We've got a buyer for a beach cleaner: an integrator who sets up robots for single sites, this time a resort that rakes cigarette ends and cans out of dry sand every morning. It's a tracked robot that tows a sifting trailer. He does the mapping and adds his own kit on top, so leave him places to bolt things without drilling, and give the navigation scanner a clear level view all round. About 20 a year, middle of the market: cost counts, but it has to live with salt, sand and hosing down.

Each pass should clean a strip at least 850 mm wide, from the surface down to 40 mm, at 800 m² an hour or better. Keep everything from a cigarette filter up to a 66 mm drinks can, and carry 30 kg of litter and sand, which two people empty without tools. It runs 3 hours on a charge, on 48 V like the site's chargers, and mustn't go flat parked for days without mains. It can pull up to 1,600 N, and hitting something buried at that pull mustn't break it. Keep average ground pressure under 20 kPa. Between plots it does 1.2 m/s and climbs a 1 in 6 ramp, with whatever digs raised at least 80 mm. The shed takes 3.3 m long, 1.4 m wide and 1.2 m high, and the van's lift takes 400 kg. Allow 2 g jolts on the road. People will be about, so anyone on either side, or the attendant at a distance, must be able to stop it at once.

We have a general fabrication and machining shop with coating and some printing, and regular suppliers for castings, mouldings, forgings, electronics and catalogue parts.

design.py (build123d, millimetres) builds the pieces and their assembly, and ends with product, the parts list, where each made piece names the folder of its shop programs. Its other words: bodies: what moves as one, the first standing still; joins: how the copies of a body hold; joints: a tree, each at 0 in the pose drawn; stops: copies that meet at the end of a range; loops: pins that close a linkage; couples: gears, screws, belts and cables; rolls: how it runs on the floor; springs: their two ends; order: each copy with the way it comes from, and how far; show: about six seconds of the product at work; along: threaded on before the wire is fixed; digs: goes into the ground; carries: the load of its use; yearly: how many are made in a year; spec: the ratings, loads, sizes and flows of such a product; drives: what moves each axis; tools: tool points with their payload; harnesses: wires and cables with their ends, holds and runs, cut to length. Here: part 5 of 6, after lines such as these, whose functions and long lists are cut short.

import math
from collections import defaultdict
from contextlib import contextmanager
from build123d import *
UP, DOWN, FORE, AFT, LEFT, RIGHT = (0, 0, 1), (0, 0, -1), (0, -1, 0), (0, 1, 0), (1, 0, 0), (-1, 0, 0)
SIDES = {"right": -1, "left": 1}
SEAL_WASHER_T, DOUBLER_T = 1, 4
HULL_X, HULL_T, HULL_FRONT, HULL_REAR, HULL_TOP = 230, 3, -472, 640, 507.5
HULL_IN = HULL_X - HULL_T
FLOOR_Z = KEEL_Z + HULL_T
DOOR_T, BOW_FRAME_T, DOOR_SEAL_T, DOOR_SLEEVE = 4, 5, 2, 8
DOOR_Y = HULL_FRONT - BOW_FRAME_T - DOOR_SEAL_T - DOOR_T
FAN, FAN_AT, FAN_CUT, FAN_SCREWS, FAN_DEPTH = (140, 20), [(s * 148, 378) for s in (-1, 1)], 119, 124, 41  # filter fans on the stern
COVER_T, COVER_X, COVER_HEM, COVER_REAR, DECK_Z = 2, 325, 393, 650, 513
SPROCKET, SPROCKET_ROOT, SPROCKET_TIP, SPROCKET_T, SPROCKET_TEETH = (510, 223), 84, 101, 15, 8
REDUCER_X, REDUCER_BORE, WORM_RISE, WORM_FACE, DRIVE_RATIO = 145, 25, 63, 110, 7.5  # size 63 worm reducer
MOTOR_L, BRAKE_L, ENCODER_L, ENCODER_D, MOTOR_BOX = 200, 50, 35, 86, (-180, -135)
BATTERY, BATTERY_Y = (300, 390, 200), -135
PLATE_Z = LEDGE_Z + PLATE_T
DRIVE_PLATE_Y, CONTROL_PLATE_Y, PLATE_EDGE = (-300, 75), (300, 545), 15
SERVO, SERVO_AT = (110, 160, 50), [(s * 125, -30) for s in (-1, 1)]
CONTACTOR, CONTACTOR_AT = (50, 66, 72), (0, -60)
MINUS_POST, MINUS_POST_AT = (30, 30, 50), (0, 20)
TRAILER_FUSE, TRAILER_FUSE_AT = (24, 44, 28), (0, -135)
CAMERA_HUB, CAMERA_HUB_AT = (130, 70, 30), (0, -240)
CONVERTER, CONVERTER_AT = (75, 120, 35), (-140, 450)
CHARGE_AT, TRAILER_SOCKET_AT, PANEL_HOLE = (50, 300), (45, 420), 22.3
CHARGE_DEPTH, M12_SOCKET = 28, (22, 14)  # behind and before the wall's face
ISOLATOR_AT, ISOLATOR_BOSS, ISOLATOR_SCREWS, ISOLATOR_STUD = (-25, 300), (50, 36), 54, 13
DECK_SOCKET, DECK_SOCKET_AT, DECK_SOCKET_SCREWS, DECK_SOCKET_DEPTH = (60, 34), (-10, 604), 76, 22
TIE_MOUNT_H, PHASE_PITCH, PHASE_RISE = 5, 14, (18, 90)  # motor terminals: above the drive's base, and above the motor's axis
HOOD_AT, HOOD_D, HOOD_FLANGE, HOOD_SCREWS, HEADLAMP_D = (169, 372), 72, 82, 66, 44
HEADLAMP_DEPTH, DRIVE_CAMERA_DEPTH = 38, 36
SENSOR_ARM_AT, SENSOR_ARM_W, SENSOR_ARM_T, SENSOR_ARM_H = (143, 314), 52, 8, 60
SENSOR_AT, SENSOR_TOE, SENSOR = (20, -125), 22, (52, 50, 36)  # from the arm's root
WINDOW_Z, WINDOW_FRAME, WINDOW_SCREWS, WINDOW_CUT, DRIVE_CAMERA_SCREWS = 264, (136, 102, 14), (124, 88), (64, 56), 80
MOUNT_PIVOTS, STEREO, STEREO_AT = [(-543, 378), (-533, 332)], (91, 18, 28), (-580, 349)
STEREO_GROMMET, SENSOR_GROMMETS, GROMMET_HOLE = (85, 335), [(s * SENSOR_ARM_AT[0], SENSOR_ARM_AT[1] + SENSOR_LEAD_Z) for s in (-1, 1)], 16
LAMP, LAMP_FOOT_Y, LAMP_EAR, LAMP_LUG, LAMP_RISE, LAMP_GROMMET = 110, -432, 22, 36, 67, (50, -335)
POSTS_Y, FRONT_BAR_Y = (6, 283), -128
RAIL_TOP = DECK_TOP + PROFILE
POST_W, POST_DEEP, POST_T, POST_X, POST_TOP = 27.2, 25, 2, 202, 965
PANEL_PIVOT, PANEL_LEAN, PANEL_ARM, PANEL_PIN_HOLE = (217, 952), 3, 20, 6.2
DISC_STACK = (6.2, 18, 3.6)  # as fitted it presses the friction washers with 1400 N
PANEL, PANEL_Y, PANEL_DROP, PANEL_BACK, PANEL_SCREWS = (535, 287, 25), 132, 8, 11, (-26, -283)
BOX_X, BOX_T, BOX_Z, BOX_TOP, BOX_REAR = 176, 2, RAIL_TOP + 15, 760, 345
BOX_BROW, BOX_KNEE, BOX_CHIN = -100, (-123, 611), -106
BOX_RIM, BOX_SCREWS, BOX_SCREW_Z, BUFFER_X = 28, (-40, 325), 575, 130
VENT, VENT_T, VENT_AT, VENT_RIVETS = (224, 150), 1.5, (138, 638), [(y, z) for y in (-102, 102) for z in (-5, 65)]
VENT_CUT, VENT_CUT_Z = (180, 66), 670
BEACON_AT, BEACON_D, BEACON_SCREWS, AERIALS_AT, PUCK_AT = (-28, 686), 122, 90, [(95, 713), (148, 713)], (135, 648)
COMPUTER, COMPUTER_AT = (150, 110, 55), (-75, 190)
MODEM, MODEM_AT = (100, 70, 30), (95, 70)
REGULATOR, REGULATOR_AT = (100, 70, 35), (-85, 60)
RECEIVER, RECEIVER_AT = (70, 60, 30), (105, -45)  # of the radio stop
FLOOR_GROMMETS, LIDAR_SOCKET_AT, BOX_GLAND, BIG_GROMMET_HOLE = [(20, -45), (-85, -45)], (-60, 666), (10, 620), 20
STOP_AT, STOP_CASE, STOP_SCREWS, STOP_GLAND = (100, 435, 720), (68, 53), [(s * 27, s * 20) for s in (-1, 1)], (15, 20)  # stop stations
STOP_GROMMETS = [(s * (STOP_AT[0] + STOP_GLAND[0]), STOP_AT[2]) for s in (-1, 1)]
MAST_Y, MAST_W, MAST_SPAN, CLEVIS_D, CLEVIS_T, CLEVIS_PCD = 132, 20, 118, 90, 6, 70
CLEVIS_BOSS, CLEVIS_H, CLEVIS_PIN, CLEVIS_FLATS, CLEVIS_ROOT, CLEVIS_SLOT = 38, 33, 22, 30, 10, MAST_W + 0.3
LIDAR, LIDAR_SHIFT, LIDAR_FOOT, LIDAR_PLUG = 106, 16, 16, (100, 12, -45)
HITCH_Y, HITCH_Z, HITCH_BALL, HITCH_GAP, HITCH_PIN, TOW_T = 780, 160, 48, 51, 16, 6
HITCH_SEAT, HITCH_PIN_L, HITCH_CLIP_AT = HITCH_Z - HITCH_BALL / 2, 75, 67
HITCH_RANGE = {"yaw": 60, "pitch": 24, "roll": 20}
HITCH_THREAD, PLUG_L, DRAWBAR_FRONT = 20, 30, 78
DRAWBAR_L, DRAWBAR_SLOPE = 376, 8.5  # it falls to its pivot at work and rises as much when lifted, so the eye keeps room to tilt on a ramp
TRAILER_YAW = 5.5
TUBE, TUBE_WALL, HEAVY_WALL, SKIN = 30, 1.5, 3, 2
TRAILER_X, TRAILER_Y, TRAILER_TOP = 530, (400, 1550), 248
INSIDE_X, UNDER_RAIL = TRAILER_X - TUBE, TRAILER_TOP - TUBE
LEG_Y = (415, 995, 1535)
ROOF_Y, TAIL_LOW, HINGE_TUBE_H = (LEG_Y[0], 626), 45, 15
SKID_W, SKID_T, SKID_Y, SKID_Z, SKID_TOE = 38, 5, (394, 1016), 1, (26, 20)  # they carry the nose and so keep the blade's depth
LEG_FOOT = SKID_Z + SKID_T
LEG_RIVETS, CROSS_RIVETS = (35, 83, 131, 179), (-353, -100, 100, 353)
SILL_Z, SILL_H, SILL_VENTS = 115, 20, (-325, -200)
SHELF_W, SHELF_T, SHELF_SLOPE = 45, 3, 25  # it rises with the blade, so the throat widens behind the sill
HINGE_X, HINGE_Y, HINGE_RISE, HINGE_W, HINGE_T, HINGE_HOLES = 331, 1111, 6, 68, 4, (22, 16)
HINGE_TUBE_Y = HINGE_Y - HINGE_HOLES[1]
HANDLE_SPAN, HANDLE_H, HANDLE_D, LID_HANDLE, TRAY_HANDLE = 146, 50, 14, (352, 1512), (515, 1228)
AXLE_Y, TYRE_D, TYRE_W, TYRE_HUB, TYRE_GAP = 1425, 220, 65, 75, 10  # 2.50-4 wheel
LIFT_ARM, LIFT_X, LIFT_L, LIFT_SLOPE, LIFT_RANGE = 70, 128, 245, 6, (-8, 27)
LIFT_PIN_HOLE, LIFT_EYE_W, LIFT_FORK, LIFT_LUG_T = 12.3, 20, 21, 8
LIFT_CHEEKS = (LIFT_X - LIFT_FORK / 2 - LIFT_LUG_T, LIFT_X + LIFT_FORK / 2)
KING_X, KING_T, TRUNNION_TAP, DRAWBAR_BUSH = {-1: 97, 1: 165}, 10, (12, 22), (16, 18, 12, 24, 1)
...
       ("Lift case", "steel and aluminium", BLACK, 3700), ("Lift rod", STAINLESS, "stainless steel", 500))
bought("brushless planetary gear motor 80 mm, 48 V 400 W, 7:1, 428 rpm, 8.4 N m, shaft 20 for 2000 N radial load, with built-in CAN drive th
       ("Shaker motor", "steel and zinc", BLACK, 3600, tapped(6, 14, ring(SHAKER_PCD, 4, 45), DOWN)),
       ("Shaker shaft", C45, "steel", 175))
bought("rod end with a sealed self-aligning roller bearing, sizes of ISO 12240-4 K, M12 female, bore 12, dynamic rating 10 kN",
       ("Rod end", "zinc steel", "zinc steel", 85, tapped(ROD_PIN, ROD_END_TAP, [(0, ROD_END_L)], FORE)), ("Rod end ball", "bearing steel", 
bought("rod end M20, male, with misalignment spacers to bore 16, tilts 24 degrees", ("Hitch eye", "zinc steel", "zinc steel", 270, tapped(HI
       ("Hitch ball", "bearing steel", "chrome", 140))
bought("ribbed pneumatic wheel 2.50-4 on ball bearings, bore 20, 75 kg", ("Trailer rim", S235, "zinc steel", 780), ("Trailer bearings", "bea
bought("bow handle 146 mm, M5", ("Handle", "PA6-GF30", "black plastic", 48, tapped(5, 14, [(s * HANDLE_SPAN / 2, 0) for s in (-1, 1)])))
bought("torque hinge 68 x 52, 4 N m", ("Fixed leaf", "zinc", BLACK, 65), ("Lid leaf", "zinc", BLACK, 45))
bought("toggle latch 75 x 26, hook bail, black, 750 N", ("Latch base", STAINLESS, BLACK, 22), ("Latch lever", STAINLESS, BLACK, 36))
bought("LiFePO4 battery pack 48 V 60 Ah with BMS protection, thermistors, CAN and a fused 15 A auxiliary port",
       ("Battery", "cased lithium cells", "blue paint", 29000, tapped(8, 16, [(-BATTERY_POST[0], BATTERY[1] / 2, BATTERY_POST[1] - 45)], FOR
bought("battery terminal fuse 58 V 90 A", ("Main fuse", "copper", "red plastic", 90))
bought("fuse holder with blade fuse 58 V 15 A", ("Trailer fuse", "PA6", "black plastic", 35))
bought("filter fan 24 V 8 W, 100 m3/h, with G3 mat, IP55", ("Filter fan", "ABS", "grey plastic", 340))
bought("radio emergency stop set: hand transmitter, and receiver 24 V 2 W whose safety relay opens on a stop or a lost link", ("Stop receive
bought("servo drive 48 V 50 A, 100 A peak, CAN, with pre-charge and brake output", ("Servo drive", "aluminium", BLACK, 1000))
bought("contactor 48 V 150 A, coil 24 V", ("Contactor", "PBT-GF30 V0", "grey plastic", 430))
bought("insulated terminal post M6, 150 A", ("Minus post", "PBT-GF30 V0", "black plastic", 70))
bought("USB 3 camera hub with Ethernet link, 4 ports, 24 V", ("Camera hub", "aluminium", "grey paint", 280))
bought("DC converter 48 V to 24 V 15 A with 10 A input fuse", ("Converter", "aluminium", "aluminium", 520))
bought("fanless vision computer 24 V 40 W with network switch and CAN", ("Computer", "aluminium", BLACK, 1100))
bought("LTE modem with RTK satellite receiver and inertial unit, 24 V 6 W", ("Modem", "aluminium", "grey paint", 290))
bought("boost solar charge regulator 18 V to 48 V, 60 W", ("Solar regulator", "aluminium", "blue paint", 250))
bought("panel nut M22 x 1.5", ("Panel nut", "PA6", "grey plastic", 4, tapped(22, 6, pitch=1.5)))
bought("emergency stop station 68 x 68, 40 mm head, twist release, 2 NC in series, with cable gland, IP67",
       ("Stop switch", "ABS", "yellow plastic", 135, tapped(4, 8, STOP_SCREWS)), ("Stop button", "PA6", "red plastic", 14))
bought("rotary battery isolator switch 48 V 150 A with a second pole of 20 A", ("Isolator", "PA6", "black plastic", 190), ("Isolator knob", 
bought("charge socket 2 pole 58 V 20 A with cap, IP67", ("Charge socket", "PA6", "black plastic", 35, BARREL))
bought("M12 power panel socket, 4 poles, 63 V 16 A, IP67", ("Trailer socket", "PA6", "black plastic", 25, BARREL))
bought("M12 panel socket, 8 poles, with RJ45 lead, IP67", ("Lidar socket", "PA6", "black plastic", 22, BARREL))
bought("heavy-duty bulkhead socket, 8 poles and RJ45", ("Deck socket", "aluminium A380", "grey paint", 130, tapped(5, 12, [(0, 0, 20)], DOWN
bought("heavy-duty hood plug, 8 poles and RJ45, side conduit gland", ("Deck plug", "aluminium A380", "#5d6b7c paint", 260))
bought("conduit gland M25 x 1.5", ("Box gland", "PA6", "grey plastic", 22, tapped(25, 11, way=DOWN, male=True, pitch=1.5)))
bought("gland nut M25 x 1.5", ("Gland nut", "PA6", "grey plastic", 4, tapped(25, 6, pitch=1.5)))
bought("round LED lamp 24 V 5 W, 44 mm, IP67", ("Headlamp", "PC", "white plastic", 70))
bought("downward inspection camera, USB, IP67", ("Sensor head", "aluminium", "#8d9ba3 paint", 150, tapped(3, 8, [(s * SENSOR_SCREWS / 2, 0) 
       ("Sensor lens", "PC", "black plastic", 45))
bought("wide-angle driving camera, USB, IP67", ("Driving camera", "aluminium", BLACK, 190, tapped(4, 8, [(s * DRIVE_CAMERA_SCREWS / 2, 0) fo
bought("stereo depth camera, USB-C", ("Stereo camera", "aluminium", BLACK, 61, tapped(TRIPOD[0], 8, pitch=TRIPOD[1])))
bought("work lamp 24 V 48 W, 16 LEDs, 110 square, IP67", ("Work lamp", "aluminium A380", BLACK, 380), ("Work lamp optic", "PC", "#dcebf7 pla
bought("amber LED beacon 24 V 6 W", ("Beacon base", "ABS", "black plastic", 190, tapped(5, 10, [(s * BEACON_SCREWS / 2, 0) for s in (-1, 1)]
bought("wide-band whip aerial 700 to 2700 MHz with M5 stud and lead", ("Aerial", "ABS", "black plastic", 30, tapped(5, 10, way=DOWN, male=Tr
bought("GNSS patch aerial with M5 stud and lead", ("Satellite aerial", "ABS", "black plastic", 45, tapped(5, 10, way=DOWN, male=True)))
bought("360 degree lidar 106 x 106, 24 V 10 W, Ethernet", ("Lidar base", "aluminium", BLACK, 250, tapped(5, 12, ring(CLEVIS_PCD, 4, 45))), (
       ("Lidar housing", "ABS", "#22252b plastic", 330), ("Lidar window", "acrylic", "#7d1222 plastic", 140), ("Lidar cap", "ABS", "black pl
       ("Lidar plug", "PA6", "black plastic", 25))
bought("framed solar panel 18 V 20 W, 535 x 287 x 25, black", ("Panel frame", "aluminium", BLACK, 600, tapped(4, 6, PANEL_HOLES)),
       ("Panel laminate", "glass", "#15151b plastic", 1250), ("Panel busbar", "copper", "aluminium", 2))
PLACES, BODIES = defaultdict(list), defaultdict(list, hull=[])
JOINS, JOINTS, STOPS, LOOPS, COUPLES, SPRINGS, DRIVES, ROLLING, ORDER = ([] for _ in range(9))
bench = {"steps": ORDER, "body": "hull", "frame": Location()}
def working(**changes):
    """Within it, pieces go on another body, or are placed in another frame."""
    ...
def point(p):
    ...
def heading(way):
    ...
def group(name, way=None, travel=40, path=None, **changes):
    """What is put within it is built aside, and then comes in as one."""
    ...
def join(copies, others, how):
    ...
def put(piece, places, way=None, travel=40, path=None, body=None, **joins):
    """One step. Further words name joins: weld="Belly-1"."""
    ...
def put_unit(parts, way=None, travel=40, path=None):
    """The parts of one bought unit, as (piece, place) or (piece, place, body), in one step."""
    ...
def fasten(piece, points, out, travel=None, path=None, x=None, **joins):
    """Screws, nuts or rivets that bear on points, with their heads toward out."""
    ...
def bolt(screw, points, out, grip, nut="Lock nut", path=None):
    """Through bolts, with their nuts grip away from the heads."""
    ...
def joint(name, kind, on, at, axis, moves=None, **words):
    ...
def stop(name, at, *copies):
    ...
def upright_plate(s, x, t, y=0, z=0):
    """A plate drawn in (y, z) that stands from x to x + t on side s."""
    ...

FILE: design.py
def fit_box_hood():
    with group("box hood", path=[(0, -13, 32), (0, 0, 420)]):
        put("Box hood", Location())
        for s in SIDES.values():
            vent = put("Vent plate", spot((s * BOX_X, *VENT_AT), (s, 0, 0), (0, s, 0)), (s, 0, 0))
            put("Filter mat", spot((s * BOX_X, VENT_AT[0], VENT_CUT_Z), (-s, 0, 0)), (-s, 0, 0), glue=vent)
            fasten("Rivet", [(s * (BOX_X + VENT_T), VENT_AT[0] + u, VENT_AT[1] + v) for u, v in VENT_RIVETS], (s, 0, 0))
        beacon = spot(on_box_face(*BEACON_AT), BOX_FACE)
        put_unit([("Beacon base", beacon), ("Beacon lens", beacon)], BOX_FACE)
        fasten("Button screw M5x10", [p - BOX_FACE * BOX_T for p in beacon_screws()], -BOX_FACE)
        put("Aerial", [spot(on_box_face(*at), BOX_FACE) for at in AERIALS_AT], BOX_FACE)
        put("Satellite aerial", spot(on_box_face(*PUCK_AT), BOX_FACE), BOX_FACE)
        fasten("Lock nut M5", [on_box_face(*at) - BOX_FACE * BOX_T for at in (*AERIALS_AT, PUCK_AT)], -BOX_FACE)
        head, pins = BOX_TOP + 2 * CLEVIS_PIN + MAST_SPAN, [(CLEVIS_FLATS / 2, MAST_Y, BOX_TOP + CLEVIS_PIN + z) for z in (0, MAST_SPAN)]
        put("Mast clevis", Pos(0, MAST_Y, BOX_TOP), UP)
        put("Mast doubler", Pos(0, MAST_Y, BOX_TOP - BOX_T - DOUBLER_T), DOWN, 220)
        bolt("Button screw M5x20", [(u, MAST_Y + v, BOX_TOP + CLEVIS_T) for u, v in ring(CLEVIS_PCD, 4, 45)], UP, CLEVIS_T + BOX_T + DOUBLER_T)
        put("Mast", Pos(0, MAST_Y, BOX_TOP + CLEVIS_ROOT), UP)
        with group("lidar", UP):
            above = Pos(0, MAST_Y + LIDAR_SHIFT, head + LIDAR_FOOT)
            put_unit([("Lidar base", Pos(0, MAST_Y, head)), *((f"Lidar {part}", above) for part in ("collar", "housing", "window", "cap", "plug"))])
            put("Mast clevis", spot((0, MAST_Y, head), DOWN), DOWN)
            fasten("Button screw M5x16", [(u, MAST_Y + v, head - CLEVIS_T) for u, v in ring(CLEVIS_PCD, 4, 45)], DOWN)
        bolt("Cap screw M6x40", pins, LEFT, CLEVIS_FLATS)
    for s in SIDES.values():
        fasten("Button screw M4x10", [(s * BOX_X, y, BOX_SCREW_Z) for y in BOX_SCREWS], (s, 0, 0))


def hung(s, y):
    return Pos(s * PANEL_PIVOT[0], y, PANEL_PIVOT[1]) * Rot(0, 0, 90 - 90 * s) * Rot(0, -PANEL_LEAN, 0)


def panel_back(s):
    return hung(s, PANEL_Y) * spot((PANEL_BACK, 0, -PANEL_DROP - PANEL[1] / 2), LEFT)


def fit_panel(side, s):
    name, back = f"{side} panel", panel_back(s)
    with group(name, (s, 0, 0), 60, body=name):
        _, cells, *ribbons = put_unit([("Panel frame", back), ("Panel laminate", back), *(("Panel busbar", back * Pos(0, 62 * k - 87, PANEL[2] - 2)) for k in range(4))])
        join(ribbons, cells, "glue")  # laminated under the glass by the panel's maker
        for y in POSTS_Y:
            with working(frame=hung(s, y)):
                arm = put("Panel arm", Location(), RIGHT)
                fasten("Button screw M4x25", [(PANEL_BACK - PANEL_ARM, 0, z) for z in PANEL_SCREWS], RIGHT)
    for y in POSTS_Y:
        washers = put("Friction washer", [spot((s * PANEL_PIVOT[0], y + k * PANEL_ARM / 2, PANEL_PIVOT[1]), (0, k, 0)) for k in (-1, 1)], UP)
    heads, seats, nuts = ([(s * PANEL_PIVOT[0], y + dy, PANEL_PIVOT[1]) for y in POSTS_Y] for dy in (-POST_W / 2, POST_W / 2, POST_W / 2 + DISC_STACK[2]))
    fasten("Cap screw M6x40", heads, FORE)
    put("Disc spring stack", [spot(p, AFT) for p in seats], AFT, 20)
    fasten("Lock nut M6", nuts, AFT)
    PIECES["Lock nut M6"]["finish"] = "blackened steel"
    joint(name, "hinge", "hull", hung(s, PANEL_Y).position, (0, -s, 0), range=[-PANEL_LEAN, 90 - PANEL_LEAN], holds_by=[washers[0], arm])


def weld_trailer_frame():
    x, z, front = TRAILER_X - TUBE / 2, TRAILER_TOP - TUBE / 2, LEG_Y[0]
    rails, legs = [put("Right top rail", spot((-x, TRAILER_Y[0], z), AFT, RIGHT))], []
    roof = put("Roof tube", [spot((-INSIDE_X, y, z), LEFT, DOWN) for y in ROOF_Y], UP, 120, weld=rails)
    hinge = put("Hinge tube", spot((0, HINGE_TUBE_Y, TRAILER_TOP - HINGE_TUBE_H / 2), LEFT), UP, 120, weld=rails)
    tail = put("Cross tube", spot((-INSIDE_X, LEG_Y[2], z), LEFT, AFT), UP, 120, weld=rails)
    rails.append(put("Left top rail", spot((x, TRAILER_Y[0], z), AFT, LEFT), LEFT, weld=[*roof, hinge, tail]))
    for s, rail in zip(SIDES.values(), rails):
        out = (s, 0, 0)
        posts = put("Frame leg", [spot((s * x, y, LEG_FOOT), UP, out) for y in LEG_Y[:2]], DOWN, weld=rail)
        legs.append([*posts, put("Tail leg", spot((s * x, LEG_Y[2], TAIL_LOW), UP, out), DOWN, weld=rail)])
        post = put("Axle post", spot((s * x, AXLE_Y, TYRE_D / 2 - TUBE), UP, out), DOWN, weld=rail)
        put("Stub axle", spot((s * TRAILER_X, AXLE_Y, TYRE_D / 2), out), out, weld=post)
        put("Rocker lug", [spot((s * INSIDE_X, y, ROCKER_Z), out, (0, s, 0)) for y in ROCKER_TOPS], DOWN, weld=rail)
        put("Blade guide", upright_plate(s, GUIDE_X, GUIDE_T), DOWN, weld=roof)
        put("Tray stop", [Pos(s * (INSIDE_X - TRAY_STOP[0] / 2), y + k * (TRAY_PLAY + TRAY_STOP[1] / 2), z) for k, y in zip((-1, 1), TRAY_Y)], UP, weld=rail)
        for tube, at, way in ((rail, (TRAILER_Y[0], z), FORE), (rail, (TRAILER_Y[1], z), AFT), (legs[-1][2], (LEG_Y[2], TAIL_LOW), DOWN), (post, (AXLE_Y, TYRE_D / 2 - TUBE), DOWN)):
            put("Tube cap", spot((s * x, *at), way) * Pos(0, 0, -TUBE_WALL * (tube != post)), way, weld=tube)
    put("Cross tube", spot((-INSIDE_X, LEG_Y[2], TAIL_LOW + TUBE / 2), LEFT, AFT), DOWN, 120, weld=[side[2] for side in legs])
    plates = [put(piece, upright_plate(s, KING_X[s], KING_T), DOWN, 260, weld=tubes) for piece, s, tubes in (("King post", -1, roof[:1]), ("Lift plate", 1, roof))]
    put("Lift lug", [spot((u, *LIFT_PINS[1]), LEFT) for u in LIFT_CHEEKS], DOWN, 260, weld=roof[1])
    put("Shaker plate", spot((SHAKER_X, *CRANK), LEFT), DOWN, 260, weld=roof)
    sill = put("Sill", spot((0, front, SILL_Z - SILL_H / 2), LEFT), DOWN, 130, weld=[*plates, *(side[0] for side in legs)])
    put("Shelf", Pos(0, front + TUBE / 2, SILL_Z - 2 * TUBE_WALL) * Rot(SHELF_SLOPE, 0, 0), DOWN, 140, weld=sill)
    for s, side in zip(SIDES.values(), legs):
        put("Skid", Pos(s * (TRAILER_X - 0.5 - SKID_W / 2), 0, SKID_Z), DOWN, weld=side[:2])
    put("Apron", Location(), path=[(0, 40, 0), (0, 0, -260)], weld=hinge)
    fasten("Vent rivet", [(u, TRAILER_Y[0], SILL_Z - SILL_H / 2) for u in SILL_VENTS], FORE)
    fasten("Roof rivet", [(CROSS_RIVETS[-1], y, UNDER_RAIL) for y in ROOF_Y], DOWN)
    for tube, points in ((rails[0], TOP_SCREWS[:2]), (rails[1], TOP_SCREWS[2:]), (hinge, HINGE_SCREWS)):
        fasten("Rivet nut", [(*p, TRAILER_TOP) for p in points], UP, stake=tube)
    for s, plate in zip(SIDES.values(), plates):
        put("Drawbar bush", spot((s * KING_X[s], *LIFT_PIVOT), (-s, 0, 0)), (-s, 0, 0), press=plate)


def fit_blade():
    index = about(BLADE_PIVOT, INDEX_R, INDEX_FROM)
    with group("blade", path=[(0, 30, 0), (0, 0, -240)], body="blade"):
        blade = put("Blade", BLADE_PLACE)
        put("Blade beam", BLADE_PLACE * spot((2 * BLADE_T - BLADE_X, BLADE_BEAM_AT, -BLADE_BEAM / 2), LEFT), DOWN, weld=blade)
        for s in SIDES.values():
            put("Plunger boss", spot((s * (BLADE_X - BLADE_T), *index), (-s, 0, 0)), (-s, 0, 0), weld=blade)
    for side, s in SIDES.items():
        name, inward = f"{side} plunger", (-s, 0, 0)
        _, peg = put("Shoulder screw 10x10", [spot((s * GUIDE_X, *p), inward) for p in (BLADE_PIVOT, about(BLADE_PIVOT, BLADE_STOP_R, BLADE_STOP_AT))], inward)
        seat = spot((s * (BLADE_X - PLUNGER_L), *index), inward)
        body, pin = put_unit([("Plunger body", seat, "blade"), ("Plunger pin", seat, name)], inward)
        joint(name, "slide", "blade", seat.position, inward, range=[0, PLUNGER_PIN])
        for end in (0, PLUNGER_PIN):
            stop(name, end, pin, body)
    joint("blade", "hinge", "trailer", (0, *BLADE_PIVOT), LEFT, range=[0, BLADE_SWING], holds_by=[pin, "Blade guide-2"], after={f"{side} plunger": PLUNGER_PIN for side in SIDES})
    for end in (0, BLADE_SWING):
        stop("blade", end, blade, peg)


def clamp_ring(centre, out):
    """A rocker's screw clamps the inner ring between two shims: 16 N m, with thread locker, and bearing retainer on its shoulder."""
    face = spot(centre, out) * Pos(0, 0, ROCKER_T / 2)
    put("Rocker shim", face, out)
    put("Shoulder screw 10x16", face * Pos(0, 0, ROCKER_SHIM[2] - ROCKER_SHOULDER[1]), out)

def fit_sieve():
    axis = spot((SHAKER_X, *CRANK), LEFT)
    motor, shaft = put_unit([("Shaker motor", axis), ("Shaker shaft", axis, "crank")], RIGHT, 50)
    fasten("Cap screw M6x20", [(SHAKER_X + SHAKER_PLATE_T, CRANK[0] + u, CRANK[1] + v) for u, v in ring(SHAKER_PCD, 4, 45)], LEFT)
    with working(body="crank"):
        put("Crank", spot((CRANK_X - CRANK_L, *CRANK), LEFT), LEFT)
        fasten("Set screw M6x12", [(CRANK_X - CRANK_L + CRANK_SET_SCREW, CRANK[0], CRANK[1] + CRANK_BORE / 2 + 12)], UP, 30)
    with group("sieve", path=[(0, -5, -4), (0, -8, -12), (0, 0, -30), (0, 13, 0), (0, 0, -180)], body="sieve"):
        cheeks = [put("Sieve side", upright_plate(-1, SIEVE_X, SIEVE_SIDE_T))]
        bars = put("Sieve bar", [SIEVE_PLACE * spot((-SIEVE_X, y, -SIEVE_BAR / 2), LEFT, UP) for y in SIEVE_BARS], LEFT, weld=cheeks)
        bridge = put("Sieve bridge", spot((-SIEVE_X, BRIDGE_Y, CRANK[1]), LEFT, DOWN), LEFT, weld=cheeks)
        cheeks.append(put("Sieve side", upright_plate(1, SIEVE_X, SIEVE_SIDE_T), LEFT, weld=[*bars, bridge]))
        for s, cheek in zip(SIDES.values(), cheeks):
            put("Sieve boss", [spot((s * SIEVE_BOSS_X, *p), (-s, 0, 0)) for p in ROCKER_FEET], (s, 0, 0), weld=cheek)
        put("Sieve lug", [spot((u, SIEVE_PIN_Y, CRANK[1]), LEFT) for u in (ROD_FORK[0] - SIEVE_LUG_T, ROD_FORK[1])], FORE, 100, weld=bridge)
        for number, k in enumerate((-1, 0, 1), 1):
            with working(frame=bench["frame"] * SIEVE_PLACE * Pos(k * SCREEN_W, 0)):
                with group(f"screen {number}", path=[(0, 0, 2), (0, 600, 0)]):
                    screen = put("Screen", Location())
                    put("Riffle", [spot((x - SCREEN_T / 2, RIFFLE_Y, SCREEN_T), LEFT) for x in RIFFLES_X], UP, weld=screen)
                bolt("Button screw M4x30", [(*p, SCREEN_T) for p in SCREEN_BOLTS], UP, SCREEN_T + SIEVE_BAR)
    for side, s in SIDES.items():
        for end, y, low in zip(("front", "rear"), ROCKER_TOPS, ROCKER_FEET):
            name, x, top, out, inward = f"{side} {end} rocker", s * ROCKER_X, (y, ROCKER_Z), (s, 0, 0), (-s, 0, 0)
            with group(name, UP, 180, body=name):
                rocker = put("Rocker", spot((x - ROCKER_T / 2, *top), LEFT, (0, *ROCKER)))
                for at, carrier in ((top, "trailer"), (low, "sieve")):
                    seat = spot((x - ROCKER_T / 2, *at), LEFT)
                    _, outer = put_unit([("Rocker bearing inner", seat, carrier), ("Rocker bearing outer", seat)], LEFT)
                    join(outer, rocker, "press")
            put("Rocker shim", spot((s * INSIDE_X, *top), inward), UP, 80)
            clamp_ring((x, *top), inward)
            with working(body="sieve"):
                # This shim is picked to fill its gap, from 1 to 3 in steps of 0.1, so that the welded widths put no thrust on the bearings.
                put("Rocker shim", spot((s * SIEVE_BOSS_X, *low), out), UP, 160)
                clamp_ring((x, *low), out)
            joint(name, "hinge", "trailer", (x, *top), LEFT)
            if name == "right front rocker":
                joint("sieve", "hinge", name, (x, *low), LEFT)
            else:
                LOOPS.append({"between": [name, "sieve"], "at": point((x, *low)), "axis": heading(LEFT)})
    x, ends = CRANK_X + ROD_SPACER + ROD_END_W / 2, [(CRANK[0] - CRANK_R, 1, "crank"), (SIEVE_PIN_Y, -1, "sieve")]
    put("Rod spacer", spot((CRANK_X, ends[0][0], CRANK[1]), LEFT), LEFT, body="crank")
    with group("rod", path=[(0, 0, -45), (40, 0, 0), (0, 0, 45), (0, -400, 0)], body="rod"):
        fasten("Threaded rod M12x160", [(x, ends[0][0] + (ROD_L + 160) / 2, CRANK[1])], AFT)
        for y, way, body in ends:
            fasten("Thin nut M12", [(x, y + way * (ROD_END_L + ROD_PIN / 2), CRANK[1])], (0, -way, 0), 30)
            eye = spot((x, y, CRANK[1]), LEFT, (0, 0, -way))
            put_unit([("Rod end", eye), ("Rod end ball", eye, body)], (0, -way, 0))
    with working(body="crank"):
        fasten("Hex bolt M12x30", [(x + ROD_END_W / 2, ends[0][0], CRANK[1])], LEFT)
    with working(body="sieve"):
        put("Rod spacer", [spot((u, SIEVE_PIN_Y, CRANK[1]), LEFT) for u in (ROD_FORK[0], ROD_FORK[1] - ROD_SPACER)], UP, 80)
        bolt("Hex bolt M12x45", [(ROD_FORK[1] + SIEVE_LUG_T, SIEVE_PIN_Y, CRANK[1])], LEFT, ROD_FORK[1] - ROD_FORK[0] + 2 * SIEVE_LUG_T)
    put("Crank guard", axis * Pos(0, 0, SHAKER_PLATE_T), path=[(85, 0, 0), (0, 0, 150)])
    fasten("Button screw M5x10", [(SHAKER_X + SHAKER_PLATE_T + SKIN, CRANK[0] + u, CRANK[1] + v) for u, v in GUARD_SCREWS], LEFT)
    joint("crank", "hinge", "trailer", (SHAKER_X, *CRANK), LEFT)
    joint("rod", "hinge", "crank", (x, ends[0][0], CRANK[1]), LEFT)
    LOOPS.append({"between": ["rod", "sieve"], "at": point((x, SIEVE_PIN_Y, CRANK[1])), "axis": heading(LEFT)})
    DRIVES.append({"joint": "crank", "by": [motor, shaft], "rated": 8.4, "peak": 15, "speed": 2570})


def clad_trailer():
    top = TRAILER_TOP + SKIN
    for (side, s), number in zip(SIDES.items(), (1, 2)):
        out, name = (s, 0, 0), f"{side} trailer wheel"
        put("Trailer side", upright_plate(s, TRAILER_X, SKIN), out, 110)
        fasten("Rivet", [(s * (TRAILER_X + SKIN), *p) for p in SIDE_RIVETS], out)
        hub = spot((s * (TRAILER_X + TYRE_GAP), AXLE_Y, TYRE_D / 2), out)
        *_, tyre = put_unit([("Trailer bearings", hub), ("Trailer rim", hub, name), ("Trailer tyre", hub, name)], out, 100)
        put("Circlip", hub * Pos(0, 0, TYRE_HUB), out, snap=f"Stub axle-{number}")
        joint(name, "hinge", "trailer", (hub * Pos(0, 0, TYRE_HUB / 2)).position, LEFT)
        ROLLING.append([name, tyre])
    put("Tail plate", spot((0, TRAILER_Y[1] + SKIN, 0), FORE), AFT)
    fasten("Rivet", [(x, TRAILER_Y[1] + SKIN, z) for x, z in TAIL_RIVETS], AFT)
    put("Trailer top", Pos(0, 0, TRAILER_TOP), UP)
    fasten("Button screw M4x10", [(*p, top) for p in TOP_SCREWS], UP)  # the top comes off with the lid, to clear or change the screens
    with group("litter tray", UP, 260, body="tray"):
        put("Litter tray", Location())
        put("Handle", [spot((s * TRAY_HANDLE[0], TRAY_HANDLE[1], TRAY_EAR_Z + SKIN), UP, AFT) for s in (-1, 1)], UP)
        put("Handle plate", [spot((s * TRAY_HANDLE[0], TRAY_HANDLE[1], TRAY_EAR_Z), DOWN) for s in (-1, 1)], DOWN)
        fasten("Countersunk screw M5x16", [(*p, TRAILER_TOP) for p in grid(2 * TRAY_HANDLE[0], HANDLE_SPAN, (0, TRAY_HANDLE[1]))], DOWN)
    with group("lid", UP, 80, body="lid"):
        put("Trailer lid", Pos(0, 0, TRAILER_TOP))
        put("Handle", [Pos(s * LID_HANDLE[0], LID_HANDLE[1], top) for s in (-1, 1)], UP)
        fasten("Button screw M5x12", [(s * LID_HANDLE[0] + k * HANDLE_SPAN / 2, LID_HANDLE[1], TRAILER_TOP) for s in (-1, 1) for k in (-1, 1)], DOWN)
        for s in (-1, 1):
            put_unit([("Fixed leaf", Pos(s * HINGE_X, HINGE_Y, top), "trailer"), ("Lid leaf", Pos(s * HINGE_X, HINGE_Y, top))], UP)
        fasten("Lid rivet", [(x, HINGE_Y + HINGE_HOLES[1], top + HINGE_T) for x in HINGE_FIXINGS], UP)
    fasten("Button screw M4x16", [(*p, top + HINGE_T) for p in HINGE_SCREWS], UP)
    joint("lid", "hinge", "trailer", (0, HINGE_Y, top + HINGE_RISE), LEFT, range=[0, 174], holds_by=["Fixed leaf-1", "Lid leaf-1"])
    joint("tray", "slide", "trailer", (0, sum(TRAY_Y) / 2, TRAY_Z), UP, range=[0, 300], comes_out=True, holds_by="hand", after={"lid": 174})


def fit_drawbar():
    """The actuator's gearbox lies over the sill, where no litter passes."""
    front, rear = ((LIFT_X, *p) for p in LIFT_PINS)

    def pin(at, clear):
        for piece, x, s in (("Hex bolt M12x55", LIFT_CHEEKS[0], -1), ("Lock nut M12", LIFT_CHEEKS[1] + LIFT_LUG_T, 1)):
            fasten(piece, [(x, *at)], (s, 0, 0), path=[(s * 56, 0, 0), (0, clear, 0), (0, 0, 100)])

    case, rod = put_unit([("Lift case", LIFT_PLACE, "lift case"), ("Lift rod", LIFT_PLACE, "lift")], -LIFT_WAY, 320)
    pin(LIFT_PINS[1], 40)
    with group("drawbar", FORE, 100, body="drawbar", frame=bench["frame"] * DRAWBAR_PLACE):
        bar = put("Drawbar", spot((0, DRAWBAR_FRONT, 0), AFT, DOWN))
        put("Drawbar plug", spot((0, DRAWBAR_FRONT - PLUG_L, 0), AFT), FORE, weld=bar)
        trunnion = put("Drawbar trunnion", spot((0, DRAWBAR_L, 0), LEFT), AFT, weld=bar)
        put("Lift horn", [spot((x, DRAWBAR_L, LIFT_ARM), LEFT, FORE) for x in LIFT_CHEEKS], UP, weld=trunnion)
        with group("hitch eye", FORE):
            put_unit([("Hitch eye", Location()), ("Hitch ball", Rot(DRAWBAR_SLOPE, 0, 0), "hull")])
            fasten("Thin nut M20", [(0, DRAWBAR_FRONT - PLUG_L - HITCH_THREAD / 2, 0)], AFT, 45)
    with working(body="drawbar"):
        for s, x in TRUNNION_X.items():
            put("Shoulder screw 16x30", spot((s * (x - TRUNNION_PILOT), *LIFT_PIVOT), (s, 0, 0)), (s, 0, 0), 55)
        pin(LIFT_PINS[0], -40)
    joint("drawbar pivot", "hinge", "drawbar", (0, *LIFT_PIVOT), LEFT, "trailer")
    joint("lift case", "hinge", "drawbar", front, LEFT)
    joint("lift", "slide", "lift case", rear, LIFT_WAY, range=list(LIFT_RANGE))
    LOOPS.append({"between": ["lift", "trailer"], "at": point(rear), "axis": heading(LEFT)})
    DRIVES.append({"joint": "lift", "by": [case, rod], "rated": 10000, "peak": 10000, "speed": 3, "brake": True})
    for end in LIFT_RANGE:
        stop("lift", end, rod, case)


def hitch_trailer():
    """With its lead plugged in, the lift brings the eye to the height of the tow cheeks."""
    with group("trailer", AFT, 300, body="trailer", frame=TRAILER):
        with group("trailer frame"):
            weld_trailer_frame()
        fit_blade()
        fit_sieve()
        fit_drawbar()
        clad_trailer()
    head = Pos(0, HITCH_Y, HITCH_SEAT + HITCH_GAP + TOW_T)
    pin = put("Hitch pin", head, UP, HITCH_PIN_L + 30)
    put("Hitch clip", head * Pos(0, 0, -HITCH_CLIP_AT), RIGHT, 30, snap=pin)
    yaw, pitch, roll = HITCH_RANGE.values()
    joint("hitch", "ball", "hull", (0, HITCH_Y, HITCH_Z), UP, "drawbar",
          range={"lean": [-pitch - DRAWBAR_SLOPE, pitch - DRAWBAR_SLOPE], "tilt": [-roll, roll], "turn": [-yaw - TRAILER_YAW, yaw - TRAILER_YAW]})
    for number, s in enumerate(SIDES.values(), 1):
        stop("hitch.turn", -s * yaw - TRAILER_YAW, "Drawbar-1", f"Yaw stop-{number}")


# ---------------------------------------------------------------- wiring
#
# Rail          source                                      feeds
# 48 V  80 A    battery, 90 A fuse, isolator, contactor     two servo drives; each has its motor's phases, brake and encoder
# 48 V  15 A    contactor, 15 A fuse, trailer socket        sieve motor (10 A) and lift (2.5 A); each limits its own current and takes its orders by CAN
# 48 V  15 A    battery's fused auxiliary port              converter (over the isolator's second pole), charge socket, solar regulator
# 24 V  15 A    converter, to J1 of the hull's board        7 A in all: equipment box (J3, 5 A fuse), camera hub (J2, 4 A), work lamp and headlamps (J6, J7, 3 A),
#                                                           both filter fans (J5, 2 A)
# 24 V   5 A    deck conduit, to J1 of the box's board      computer (J2), stop receiver (J3), modem (J4), beacon (J6), stop loop (J8, 2 A); the computer feeds the lidar
# Both stop buttons and the radio stop's relay stand in series, over the deck plug's eighth pole, with the contactor's coil (J9 of the hull's board).
# Any of them takes the power off the tracks, the sieve and the lift, and the spring brakes close.
# CAN runs from the computer over both boards and both drives to the battery, with a branch to the trailer (J13); the two end units terminate it.
# The four cameras reach the hub by USB; the hub and the lidar reach the computer by Ethernet.

HARNESSES = []
CAN = [("CANH", "1", "1", "white", 0.1), ("CANL", "2", "2", "brown", 0.1), ("GND", "3", "3", "green", 0.1)]
CAN_CABLE = {"kind": "3x0.25 screened twisted cable", "cores": CAN}
CAN_PAIR = {"kind": "2x0.34 twisted robot cable", "cores": CAN[:2]}
USB, ETHERNET, COAX = {"kind": "USB cable", "d": 4, "amps": 0.5}, {"kind": "Cat6 cable", "d": 5.5}, {"kind": "coax RG174", "d": 2.8}
LIDAR_CABLE = {**ETHERNET, "amps": 0.4}


def port(copy, by, at, out, row=None, **words):
    """A wire's end on a bought unit; a plug gets its socket in that unit's case."""
    piece, _, number = copy.rpartition("-")
    if by in SOCKET_SIZES and number == "1" and "mates" not in words:
        SOCKETS[piece].append((PLACES[piece][0].inverse() * spot(point(at), heading(out), heading(row or UP)), *SOCKET_SIZES[by]))
    return {"on": copy, "by": by, "at": point(at), "out": heading(Vector(out).normalized()), **({"row": heading(row)} if row else {}), **words}


def header(board, ref):
    return {"board": f"Controller board-{board}", "ref": ref, "keyed": "a label with the socket's number"}


def fork(at, along):
    return {"at": point(at), "along": heading(Vector(along).normalized())}


def tie(carrier, at, face, along, d=6, path=None):
    """Sticks a mount on a face and ties a bundle d across to it."""
    mount = put("Tie mount", spot(at, face, along), face, 15, path, glue=carrier)
    return {"tie": mount, **fork(Vector(at) + Vector(face) * (TIE_MOUNT_H + d / 2), along)}


def strung(*holds):
    """Holds in a straight row, with the lengths between them."""
    return [item for a, b in zip(holds, holds[1:]) for item in (a, math.ceil(1.01 * math.dist(a["at"], b["at"])))] + [holds[-1]]


def covered(cover, *via):
    return {"via": via, "cover": cover}


def harness(name, ends, runs, wires=(), cables=(), after=None):
    """Laid after the step before it, unless an earlier one is named. A run lists ends by name, and free lengths, points and holds as they come."""
    holds = {}

    def listed(item):
        if isinstance(item, dict):
            key = next((key for key, hold in holds.items() if hold is item), f"h{len(holds) + 1}")
            holds[key] = item
            return key
        return point(item) if isinstance(item, (tuple, Vector)) else item

    runs = [{**run, "via": [listed(item) for item in run["via"]]} for run in (run if isinstance(run, dict) else {"via": run} for run in runs)]
    HARNESSES.append({"name": name, "after": after or bench["steps"][-1]["put"][-1], "ends": ends, "holds": holds, "runs": runs, "wires": list(wires), "cables": list(cables)})


def lead(name, a, via, b, wires=(), cable=None, after=None, **words):
    """A harness without branches, from end a to end b."""
    harness(name, {"a": a, "b": b}, [{"via": ["a", *via, "b"], **words}], wires, [{**cable, "from": "a", "to": "b"}] if cable else [], after)


def twin(nets, a, b, size, amps, pins=((1, 2), (1, 2))):
    """A red wire out and a black one back."""
    return [(net, f"{a}.{m}", f"{b}.{n}", f"{size} {colour}", amps) for net, m, n, colour in zip(nets, *pins, ("red", "black"))]


def deck_poles(copy, dx, by="ferrule"):
    return port(copy, by, (DECK_SOCKET_AT[0] + dx, DECK_SOCKET_AT[1], HULL_TOP - DECK_SOCKET_DEPTH), DOWN, AFT, **({"pitch": 7} if by == "ferrule" else {}))


def behind_stern(copy, at, depth, by="ferrule", pitch=9):
    return port(copy, by, (at[0], HULL_REAR - depth, at[1]), FORE, LEFT, pitch=pitch)


def floor_ties(x, d):
    return [tie("Belly-1", (x, y, FLOOR_Z), UP, AFT, d) for y in (220, 365, 510)]


def plate_tie(x, y, along=FORE, d=6):
    return tie("Control plate-1" if y > CONTROL_PLATE_Y[0] else "Drive plate-1", (x, y, PLATE_Z), UP, along, d)


def ring_lug(copy, at, out, layer=0, row=UP):
    return port(copy, "ring M6", Vector(at) + Vector(row) * 3 * layer, out, row)


def on_unit(copy, size, at, dy, out, layer=0):
    return ring_lug(copy, (at[0], at[1] + dy, PLATE_Z + size[2] + STUD_SEAT), out, layer)


def wire_drives():
    def on_battery(copy, s):
        return ring_lug(copy, (s * BATTERY_POST[0], BATTERY_REAR + BATTERY_STUD, FLOOR_Z + BATTERY_POST[1]), AFT)

    def on_isolator(x):
        return ring_lug("Isolator-1", (x, HULL_REAR - ISOLATOR_BOSS[1] - STUD_SEAT, ISOLATOR_AT[1]), DOWN, row=FORE)

    def heavy(net, amps):
        return [(net, "a.1", "b.1", f"35 mm2 flex {'black' if net == 'GND' else 'red'}", amps)]

    feed, back = (ISOLATOR_AT[0] + s * ISOLATOR_STUD for s in (-1, 1))
    lead("Battery plus", on_battery("Main fuse-1", -1), [220, *strung(*floor_ties(feed, 10)), 205], on_isolator(feed), heavy("BATTERY_48V", 80))
    lead("Isolator to contactor", on_isolator(back), [205, *strung(*floor_ties(back, 10)[::-1]), 330, (back, 160, 200), (-20, 135, 330), plate_tie(-24, 64, d=10), 130],
         on_unit("Contactor-1", CONTACTOR, CONTACTOR_AT, CONTACTOR_STUD, (-1, 2, 0)), heavy("MAIN_48V", 80))
    lead("Battery minus", on_battery("Battery-1", 1), [265, (22, 145, 345)], on_unit("Minus post-1", MINUS_POST, MINUS_POST_AT, 0, AFT), heavy("GND", 80))
    for number, ((side, s), at) in enumerate(zip(SIDES.items(), SERVO_AT), 1):
        name, drive, motor, out, inward = side.title(), f"Servo drive-{number}", f"Motor stator-{number}", (s, 0, 0), (-s, 0, 0)
        rear, face, z, axis = at[1] + SERVO[1] / 2, SPROCKET[0] - WORM_FACE, PLATE_Z + PHASE_RISE[0], SPROCKET[1] + WORM_RISE
        lead(f"{name} drive plus", on_unit("Contactor-1", CONTACTOR, CONTACTOR_AT, -CONTACTOR_STUD, out, number - 1), [109], on_unit(drive, SERVO, at, -SERVO_STUD, inward), heavy("DRIVE_48V", 40))
        lead(f"{name} drive minus", on_unit("Minus post-1", MINUS_POST, MINUS_POST_AT, 0, out, number), [105], on_unit(drive, SERVO, at, SERVO_STUD, inward), heavy("GND", 40))
        x, terminals, shoulder = s * REDUCER_X, face + MOTOR_BOX[0], Vector(1, 0, 2).normalized()
        lead(f"{name} motor", port(drive, "ferrule", (at[0], rear, z), AFT, LEFT, pitch=PHASE_PITCH), [166],
             port(motor, "ferrule", (x, terminals, axis + PHASE_RISE[1]), FORE, LEFT, pitch=PHASE_PITCH),
             [(phase, f"a.{k}", f"b.{k}", f"16 mm2 flex {colour}", 42) for k, (phase, colour) in enumerate(zip("UVW", ("brown", "black", "grey")), 1)])
        lead(f"{name} brake", port(drive, "Micro-Fit 2x1", (at[0] - 38, rear, z), AFT, LEFT), [160], port(motor, "Micro-Fit 2x1", (x - 38, terminals, z), FORE, LEFT),
             twin(("BRAKE", "BRAKE_RETURN"), "a", "b", "AWG20", 0.8), cover="sleeve")
        signals = zip(("+5V", "GND", "A", "/A", "B", "/B", "Z", "/Z"), ("red", "blue", "white", "brown", "green", "yellow", "grey", "pink"))
        lead(f"{name} encoder", port(drive, "Micro-Fit 2x4", (at[0] + 38, rear, z), AFT, LEFT), [115],
             port(f"Motor encoder-{number}", "Micro-Fit 2x4", Vector(x, face - MOTOR_L - BRAKE_L - 15, axis) + shoulder * ENCODER_D / 2, shoulder, AFT),
             cable={"kind": "8x0.14 screened twisted cable", "cores": [(net, str(k), str(k), colour, 0.1) for k, (net, colour) in enumerate(signals, 1)]})
    return floor_ties(20, 11)


def wire_stern(floor):
    low, high = fork((20, 560, 230), UP), fork((-20, 580, 360), UP)
    top, rear = PLATE_Z + CONVERTER[2], CONVERTER_AT[1] + CONVERTER[1] / 2
    harness("Auxiliary 48 V",
            {"battery": port("Battery-1", "Mega-Fit 2x3", (20, BATTERY_REAR, FLOOR_Z + 35), AFT, LEFT),
             "isolator": behind_stern("Isolator-1", (ISOLATOR_AT[0], ISOLATOR_AT[1] + 16), ISOLATOR_BOSS[1], "spade 6.3", 10),
             "charger": behind_stern("Charge socket-1", CHARGE_AT, CHARGE_DEPTH), "deck": deck_poles("Deck socket-1", -4),
             "converter": port("Converter-1", "Mega-Fit 2x1", (CONVERTER_AT[0], rear, top - 12), AFT, LEFT)},
            [covered("braid", "battery", 150, *strung(*floor), 125, low), [low, 105, "charger"], [low, 120, "isolator"],
             covered("braid", low, 142, high), [high, 130, "deck"], [high, 150, "converter"]],
            [("AUX_48V", "battery.1", "isolator.1", "AWG12 red", 8), ("SWITCHED_48V", "isolator.2", "converter.1", "AWG12 orange", 8), ("GND", "battery.4", "converter.2", "AWG12 black", 8),
             *twin(("AUX_48V", "GND"), "battery", "charger", "AWG12", 12, ((2, 5), (1, 2))), *twin(("AUX_48V", "GND"), "battery", "deck", "AWG14", 0.8, ((3, 6), (6, 7)))])
    lead("Converter output", port("Converter-1", "Mega-Fit 2x1", (CONVERTER_AT[0] + 15, rear - 15, top), UP, LEFT, keyed="coded housing"), [145], header(1, "J1"),
         twin(("+24V", "GND"), "a", "b", "AWG12", 7, ((1, 2), (2, 1))), cover="sleeve")
    part = fork((25, 548, 440), (0, 2, 1))
    harness("Deck feed", {"feed": header(1, "J3"), "stop": header(1, "J8"), "deck": deck_poles("Deck socket-1", 8)},
            [["feed", 72, part], ["stop", 80, part], covered("sleeve", part, 85, "deck")],
            [*twin(("DECK_24V", "GND"), "feed", "deck", "AWG18", 3.1, ((1, 2), (4, 5))), ("STOP_OK", "deck.8", "stop.4", "AWG22 yellow", 0.3)])
    lead("Deck CAN", header(1, "J11"), [165], deck_poles("Deck socket-1", 21), cable=CAN_CABLE)
    right, left = (plate_tie(x, CONTROL_PLATE_Y[1] - 12, LEFT, 3) for x in (-45, 75))
    fans = {side: port(f"Filter fan-{k}", "lead", (x - s * 45, HULL_REAR - FAN_DEPTH, z), FORE) for k, ((side, s), (x, z)) in enumerate(zip(SIDES.items(), FAN_AT), 1)}
    harness("Fan leads", {"board": header(1, "J5"), **fans}, [covered("twisted", "board", 80, right, 100, "right"), covered("twisted", "board", 100, (30, 533, 395), left, 85, "left")],
            [wire for k, side in enumerate(SIDES, 1) for wire in twin(("FAN_24V", "FAN_LOW"), "board", side, "AWG22", 0.35, ((k, k + 2), (1, 2)))])


def wire_trailer_feed():
    (x, y), (u, v) = TRAILER_FUSE_AT, TRAILER_SOCKET_AT
    ties = [plate_tie(*at, AFT, 7) for at in ((-48, -60), (-48, 60), (-73, 325), (-73, 465))]
    lead("Trailer fuse link", on_unit("Contactor-1", CONTACTOR, CONTACTOR_AT, -CONTACTOR_STUD, FORE, 2), [80],
         port("Trailer fuse-1", "spade 6.3", (x, y - 10, PLATE_Z + TRAILER_FUSE[2]), UP, LEFT), [("DRIVE_48V", "a.1", "b.1", "6 mm2 flex red", 12.5)])
    harness("Trailer feed",
            {"fuse": port("Trailer fuse-1", "spade 6.3", (x - TRAILER_FUSE[0] / 2, y + 12, PLATE_Z + 18), RIGHT, AFT),
             "minus": on_unit("Minus post-1", MINUS_POST, MINUS_POST_AT, 0, (-1, -2, 0), 3), "socket": behind_stern("Trailer socket-1", (u, v + 4), M12_SOCKET[0])},
            [["fuse", 80, *strung(*ties[:2])], ["minus", 145, (-45, -10, 400), ties[1]], covered("sleeve", *strung(*ties[1:]), 235, (-55, 545, 405), (20, 570, 420), "socket")],
            [("TRAILER_48V", "fuse.1", "socket.1", "2.5 mm2 flex red", 12.5), ("GND", "minus.1", "socket.2", "2.5 mm2 flex black", 12.5)])
    lead("Trailer CAN", header(1, "J13"), [165], behind_stern("Trailer socket-1", (u, v - 4), M12_SOCKET[0]),
         cable={**CAN_PAIR, "cores": [(net, pin, pole, *rest) for (net, pin, _, *rest), pole in zip(CAN, "34")]})


LAMP_PLUG = (LAMP_GROMMET[0], LAMP_GROMMET[1] + 130, DECK_Z - COVER_T - 9)


def wire_bow():
    def on_drive(number, dx):
        x, y = SERVO_AT[number - 1]
        return port(f"Servo drive-{number}", "JST XH 3", (x + dx, y - SERVO[1] / 2, PLATE_Z + 30), FORE, LEFT)

    def on_wall(side, *ys):
        return strung(*(tie(f"{side.title()} hull side-1", (SIDES[side] * HULL_IN, y, PLATE_Z + 70), (-SIDES[side], 0, 0), FORE) for y in ys))

    def on_hub(x, by="USB-A", end=-1):
        return port("Camera hub-1", by, (x, CAMERA_HUB_AT[1] + end * CAMERA_HUB[1] / 2, PLATE_Z + CAMERA_HUB[2] / 2), (0, end, 0), LEFT)

    inside = DOOR_Y + DOOR_T
    trunk = [plate_tie(x, y, d=7) for x, y in ((48, 325), (48, 60), (48, -115), (100, -289))]
    bow = tie("Front plate-1", (-60, inside, 415), AFT, RIGHT, 3, [(0, 140, 0), (0, 0, 150)])
    harness("Front loom",
            {"feed": header(1, "J2"), "lamps": header(1, "J6"), "heads": header(1, "J7"), "switch": header(1, "J9"), "hub": on_hub(25, "Micro-Fit 2x1", 1),
             "coil": port("Contactor-1", "Micro-Fit 2x1", (CONTACTOR[0] / 2, CONTACTOR_AT[1] + 15, PLATE_Z + 30), LEFT, AFT),
             "lamp": port("Cover-1", "Superseal 2", LAMP_PLUG, AFT, LEFT, mates="Work lamp lead.b"),
             **{side: port(f"Headlamp-{k}", "Superseal 2", (s * HOOD_AT[0], DOOR_Y + HEADLAMP_DEPTH, HOOD_AT[1]), AFT, LEFT) for k, (side, s) in enumerate(SIDES.items(), 1)}},
            [*([end, length, trunk[0]] for end, length in (("feed", 160), ("lamps", 135), ("heads", 125), ("switch", 125))), covered("braid", *strung(*trunk[:3]), 190, trunk[3]),
             [trunk[1], 125, "coil"], [trunk[2], 90, "hub"], [trunk[3], 160, "left"], covered("sleeve", trunk[3], 285, bow, 190, (-125, -400, 400), "right"),
             covered("sleeve", trunk[2], 300, (66, -175, 400), (105, -150, 440), (78, -110, 485), "lamp")],
            [*twin(("FEED_24V", "GND"), "feed", "hub", "AWG20", 0.5), *twin(("STOP_OK", "COIL_LOW"), "switch", "coil", "AWG22", 0.3),
             *twin(("LAMP_24V", "LAMP_LOW"), "lamps", "lamp", "AWG20", 2),
             *(wire for k, side in enumerate(SIDES, 1) for wire in twin(("LAMP_24V", "HEAD_LOW"), "heads", side, "AWG22", 0.2, ((k, k + 2), (1, 2))))])
    lead("Drive CAN", header(1, "J10"), [240, *on_wall("left", 305, 160, 15, -130), 170], on_drive(2, 25), cable=CAN_CABLE)
    lead("CAN link", on_drive(2, -25), [142, plate_tie(0, -178, RIGHT, 5), 142], on_drive(1, 25), cable=CAN_CABLE)
    lead("Battery CAN", on_drive(1, -25), [170, plate_tie(-130, -275, d=5), 170, (-130, -350, PLATE_Z + 4)],
         port("Battery-1", "JST XH 3", (-130, BATTERY_Y - BATTERY[1] / 2, FLOOR_Z + 170), FORE, LEFT), cable=CAN_CABLE)
    for number, ((side, s), (x, z)) in enumerate(zip(SIDES.items(), SENSOR_GROMMETS), 1):
        head = Plane(Pos(x, DOOR_Y, SENSOR_ARM_AT[1]) * sensor_place(s))
        lead(f"{side.title()} sensor lead", on_hub(s * 48), [315, (x, inside + 12, z), (x, DOOR_Y - 10, z)],
             port(f"Sensor head-{number}", "M8 4", head.from_local_coords((0, SENSOR[1] / 2, -SENSOR[2] / 2)), head.y_dir, fitted_in_place=True), cable=USB)
    lead("Driving camera lead", on_hub(-16), [200], port("Driving camera-1", "USB-C", (0, inside + DRIVE_CAMERA_DEPTH, WINDOW_Z), AFT, LEFT), cable=USB)
    lead("Stereo camera lead", on_hub(16), [310, *((STEREO_GROMMET[0], y, STEREO_GROMMET[1]) for y in (inside + 10, DOOR_Y - 8))],
         port("Stereo camera-1", "USB-C", (34, STEREO_AT[0] + STEREO[1] / 2, STEREO_AT[1] + STEREO[2] / 2), AFT, LEFT), cable=USB)
    lead("Camera link", deck_poles("Deck socket-1", -20, "RJ45"), [280, (-110, 560, 436), *on_wall("right", 450, 305, 160, 15, -130), 195],
         port("Camera hub-1", "RJ45", (-CAMERA_HUB[0] / 2, CAMERA_HUB_AT[1] + 15, PLATE_Z + 20), RIGHT, AFT), cable=ETHERNET)


def wire_work_lamp():
    x, y = LAMP_GROMMET
    lead("Work lamp lead", port("Work lamp-1", "lead", LAMP_PIVOT + (x, LAMP_FACE + LAMP_DEPTH, LAMP_RISE - 25), AFT),
         [178, (x, y, DECK_Z + 6), (x, y, DECK_Z - 8), tie("Cover-1", (x, y + 65, DECK_Z - COVER_T), DOWN, AFT), 46],
         port("Cover-1", "Superseal 2", LAMP_PLUG, FORE, LEFT, mates="Front loom.lamp", fitted_in_place=True), twin(("LAMP_24V", "LAMP_LOW"), "a", "b", "AWG20", 2), cover="sleeve")


def on_top(copy, size, at, dx, dy, by, **words):
    return port(copy, by, (at[0] + dx, at[1] + dy, BOX_Z + BOX_T + size[2]), UP, LEFT, **words)


def on_computer(*socket):
    return on_top("Computer-1", COMPUTER, COMPUTER_AT, *socket)


def on_modem(*socket, **words):
    return on_top("Modem-1", MODEM, MODEM_AT, *socket, **words)


def on_regulator(*socket, **words):
    return on_top("Solar regulator-1", REGULATOR, REGULATOR_AT, *socket, **words)

def on_receiver(*socket, **words):
    return on_top("Stop receiver-1", RECEIVER, RECEIVER_AT, *socket, **words)


def wire_box():
    floor, gland = BOX_Z + BOX_T, {"by": "Box gland-1", **fork((BOX_GLAND[0], BOX_REAR + GLAND_L / 2, BOX_GLAND[1]), FORE)}
    outlet = (DECK_SOCKET_AT[0] - DECK_PLUG[0] / 2 - GLAND_L, DECK_SOCKET_AT[1], HULL_TOP + DECK_PLUG_LIFT + DECK_PLUG_GLAND)
    over = tie("Computer-1", (COMPUTER_AT[0] + 20, COMPUTER_AT[1] + 30, floor + COMPUTER[2]), UP, FORE)
    harness("Deck conduit",
            {"deck": port("Deck socket-1", "heavy-duty 8", outlet, RIGHT, drawn="Deck plug-1"), "supply": header(2, "J1"), "bus": header(2, "J11"),
             "link": port("Computer-1", "RJ45", (COMPUTER_AT[0] + 60, COMPUTER_AT[1] + COMPUTER[1] / 2, floor + 42), AFT, LEFT), "solar": on_regulator(30, 20, "Mega-Fit 2x1"),
             "stop": on_receiver(-25, 20, "Micro-Fit 2x1", keyed="a yellow label")},
            [covered("grey conduit 17", "deck", 420, (-165, 555, 565), (-100, 480, 605), gland), [gland, 140, "supply"], [gland, 215, "bus"], [gland, 106, "link"],
             covered("sleeve", gland, 165, over, 160, "solar"), [over, 330, "stop"]],
            [*twin(("+24V", "GND"), "deck", "supply", "AWG18", 3.1, ((4, 5), (2, 1))), *twin(("AUX_48V", "GND"), "deck", "solar", "AWG14", 0.8, ((6, 7), (1, 2))),
             ("RADIO_OK", "stop.1", "deck.8", "AWG20 yellow", 0.3)],
            [{**CAN_CABLE, "from": "deck", "to": "bus"}, {**ETHERNET, "from": "deck", "to": "link"}])
    lead("Computer feed", header(2, "J2"), [110], on_computer(55, -15, "Micro-Fit 2x1"), twin(("FEED_24V", "GND"), "a", "b", "AWG20", 2.1), cover="sleeve")
    lead("Modem feed", header(2, "J4"), [115], on_modem(-40, 25, "Micro-Fit 2x1"), twin(("FEED_24V", "GND"), "a", "b", "AWG20", 0.3), cover="sleeve")
    lead("Computer CAN", header(2, "J10"), [250, (70, 155, 675)], on_computer(55, -42, "JST XH 3"), cable=CAN_CABLE)
    lead("Modem link", port("Modem-1", "USB-C", (MODEM_AT[0] - MODEM[0] / 2, MODEM_AT[1] - 12, floor + 20), RIGHT, AFT), [78],
         port("Computer-1", "USB-A", (COMPUTER_AT[0] + 58, COMPUTER_AT[1] - COMPUTER[1] / 2, floor + 20), FORE, LEFT), cable=USB)
    lead("Lidar link", port("Lidar socket-1", "lead", (LIDAR_SOCKET_AT[0], BOX_REAR - M12_SOCKET[0], LIDAR_SOCKET_AT[1]), FORE), [125], on_computer(-15, 35, "RJ45"), cable=LIDAR_CABLE)
    both = tie("Modem-1", (MODEM_AT[0] + 38, MODEM_AT[1] + 20, floor + MODEM[2]), UP, FORE, 4)
    harness("Receiver lead", {"feed": header(2, "J3"), "loop": header(2, "J9"), "receiver": on_receiver(22, 20, "Micro-Fit 2x2")},
            [covered("twisted", "feed", 190, (125, 200, 620), both), ["loop", 95, both], [both, 135, "receiver"]],
            [*twin(("DECK_24V", "GND"), "feed", "receiver", "AWG20", 0.1), ("STOP_OK", "loop.1", "receiver.3", "AWG22 yellow", 0.3)])
    x, y, z = STOP_AT
    wall = tie("Box tray-1", (70, BOX_REAR - BOX_T, 650), FORE, DOWN, 7)
    harness("Stop loop",
            {"board": header(2, "J8"),
             **{side: port(f"Stop switch-{k}", "screw", (s * (x + STOP_GLAND[0]), y - STOP_CASE[0] / 2 - STOP_GLAND[1], z), FORE, UP, pitch=2) for k, (side, s) in enumerate(SIDES.items(), 1)}},
            [*([side, length, (u, BOX_REAR + 5, v), (u, BOX_REAR - 12, v), wall] for side, length, (u, v) in zip(SIDES, (275, 140), STOP_GROMMETS)), [wall, 135, "board"]],
            cables=[{"kind": "2x0.34 cable", "from": "board", "to": side, "cores": [(nets[0], str(pin), "1", "brown", 0.3), (nets[1], str(pin + 1), "2", "blue", 0.3)]}
                    for side, pin, nets in zip(SIDES, (1, 3), (("LOGIC_24V", "STOP_MID"), ("STOP_MID", "STOP_OK")))])


def wire_aerials(gather):
    """Their spare length lies in a hank under the chin, so the hood lifts off and stands beside the tray with its leads plugged in."""
    def before_face(x, z, proud=4):
        return on_box_face(x, z) + BOX_FACE * proud

    hank = [(x, y, RAIL_TOP + z) for x, y, z in ((40, -128, 5), (-110, -128, 5), (-150, -108, 5), (-115, -88, -8))]
    chin, riser = fork((105, BOX_CHIN - 18, BOX_Z), (-2, 0, -1)), fork((*FLOOR_GROMMETS[0], BOX_Z + 27), UP)
    aerials = {"main": ("Aerial-1", AERIALS_AT[0], 14.5), "second": ("Aerial-2", AERIALS_AT[1], 14.5), "satellite": ("Satellite aerial-1", PUCK_AT, 22)}
    harness("Aerial and beacon leads",
            {**{name: port(copy, "lead", before_face(x, z - below), (0, -BOX_RAKE, -1)) for name, (copy, (x, z), below) in aerials.items()},
             **{f"{name} socket": unit(x, -22, "SMA", after="@box tray") for name, unit, x in zip(aerials, (on_modem, on_receiver, on_modem), (-20, 0, 5))},
             "beacon": port("Beacon base-1", "lead", before_face(BEACON_AT[0] + 43, BEACON_AT[1] - 43, 5), (2, -BOX_RAKE, -1)), "board": {**header(2, "J6"), "after": "@box tray"}},
            [["main", 150, before_face(98, BOX_KNEE[1]), chin], ["second", 175, before_face(163, PUCK_AT[1]), before_face(160, BOX_KNEE[1]), chin], ["satellite", 82, chin],
             covered("sleeve", "beacon", 142, before_face(80, BOX_KNEE[1], 10), chin),
             covered("ties", chin, 410, *hank, gather, 120, (*FLOOR_GROMMETS[0], BOX_Z - 4), riser),
             *([riser, length, f"{name} socket"] for name, length in zip(aerials, (145, 135, 165))), covered("sleeve", riser, 300, (45, 60, 675), "board")],
            twin(("LAMP_24V", "LAMP_LOW"), "board", "beacon", "AWG22", 0.3), [{**COAX, "from": name, "to": f"{name} socket"} for name in aerials], gather["tie"])


def wire_panel(side, s, number, deck):
    back, post, (x, y) = Plane(panel_back(s)), f"Panel post-{number}", FLOOR_GROMMETS[1]

    def on_back(fore, z):
        return back.from_local_coords((0, PANEL_BOX[2], z)) - (0, fore, 0)

    with working(body=f"{side} panel"):
        first = tie(f"Panel laminate-{number}", on_back(PANEL_BOX[0] / 2 + 25, PANEL[2] - 6), -back.z_dir, FORE, 5, [(-s * 50, 0, 0), (0, 0, 200)])
    high, *low = (tie(post, (s * POST_X, POSTS_Y[0], z), (-s, 0, 0), along, 5) for z, along in ((883, (0, -1, -2)), (775, DOWN), (667, DOWN)))
    lead(f"{side.title()} solar lead", port(f"Panel laminate-{number}", "screw", on_back(PANEL_BOX[0] / 2, 11), FORE, UP, pitch=6, after=first["tie"]),
         [23, first, 160, high, 112, *strung(*low), 225, (s * 188, -60, 610), (s * 184, -88, 552), *deck, 205, (x + s * 3, y, BOX_Z - 4), (x + s * 3, y, BOX_Z + 10)],
         on_regulator(s * 15, -22, "Micro-Fit 2x1", after="@box tray"), twin(("PANEL_PLUS", "PANEL_MINUS"), "a", "b", "AWG20 silicone", 1.2), after=deck[-1]["tie"], cover="twisted")
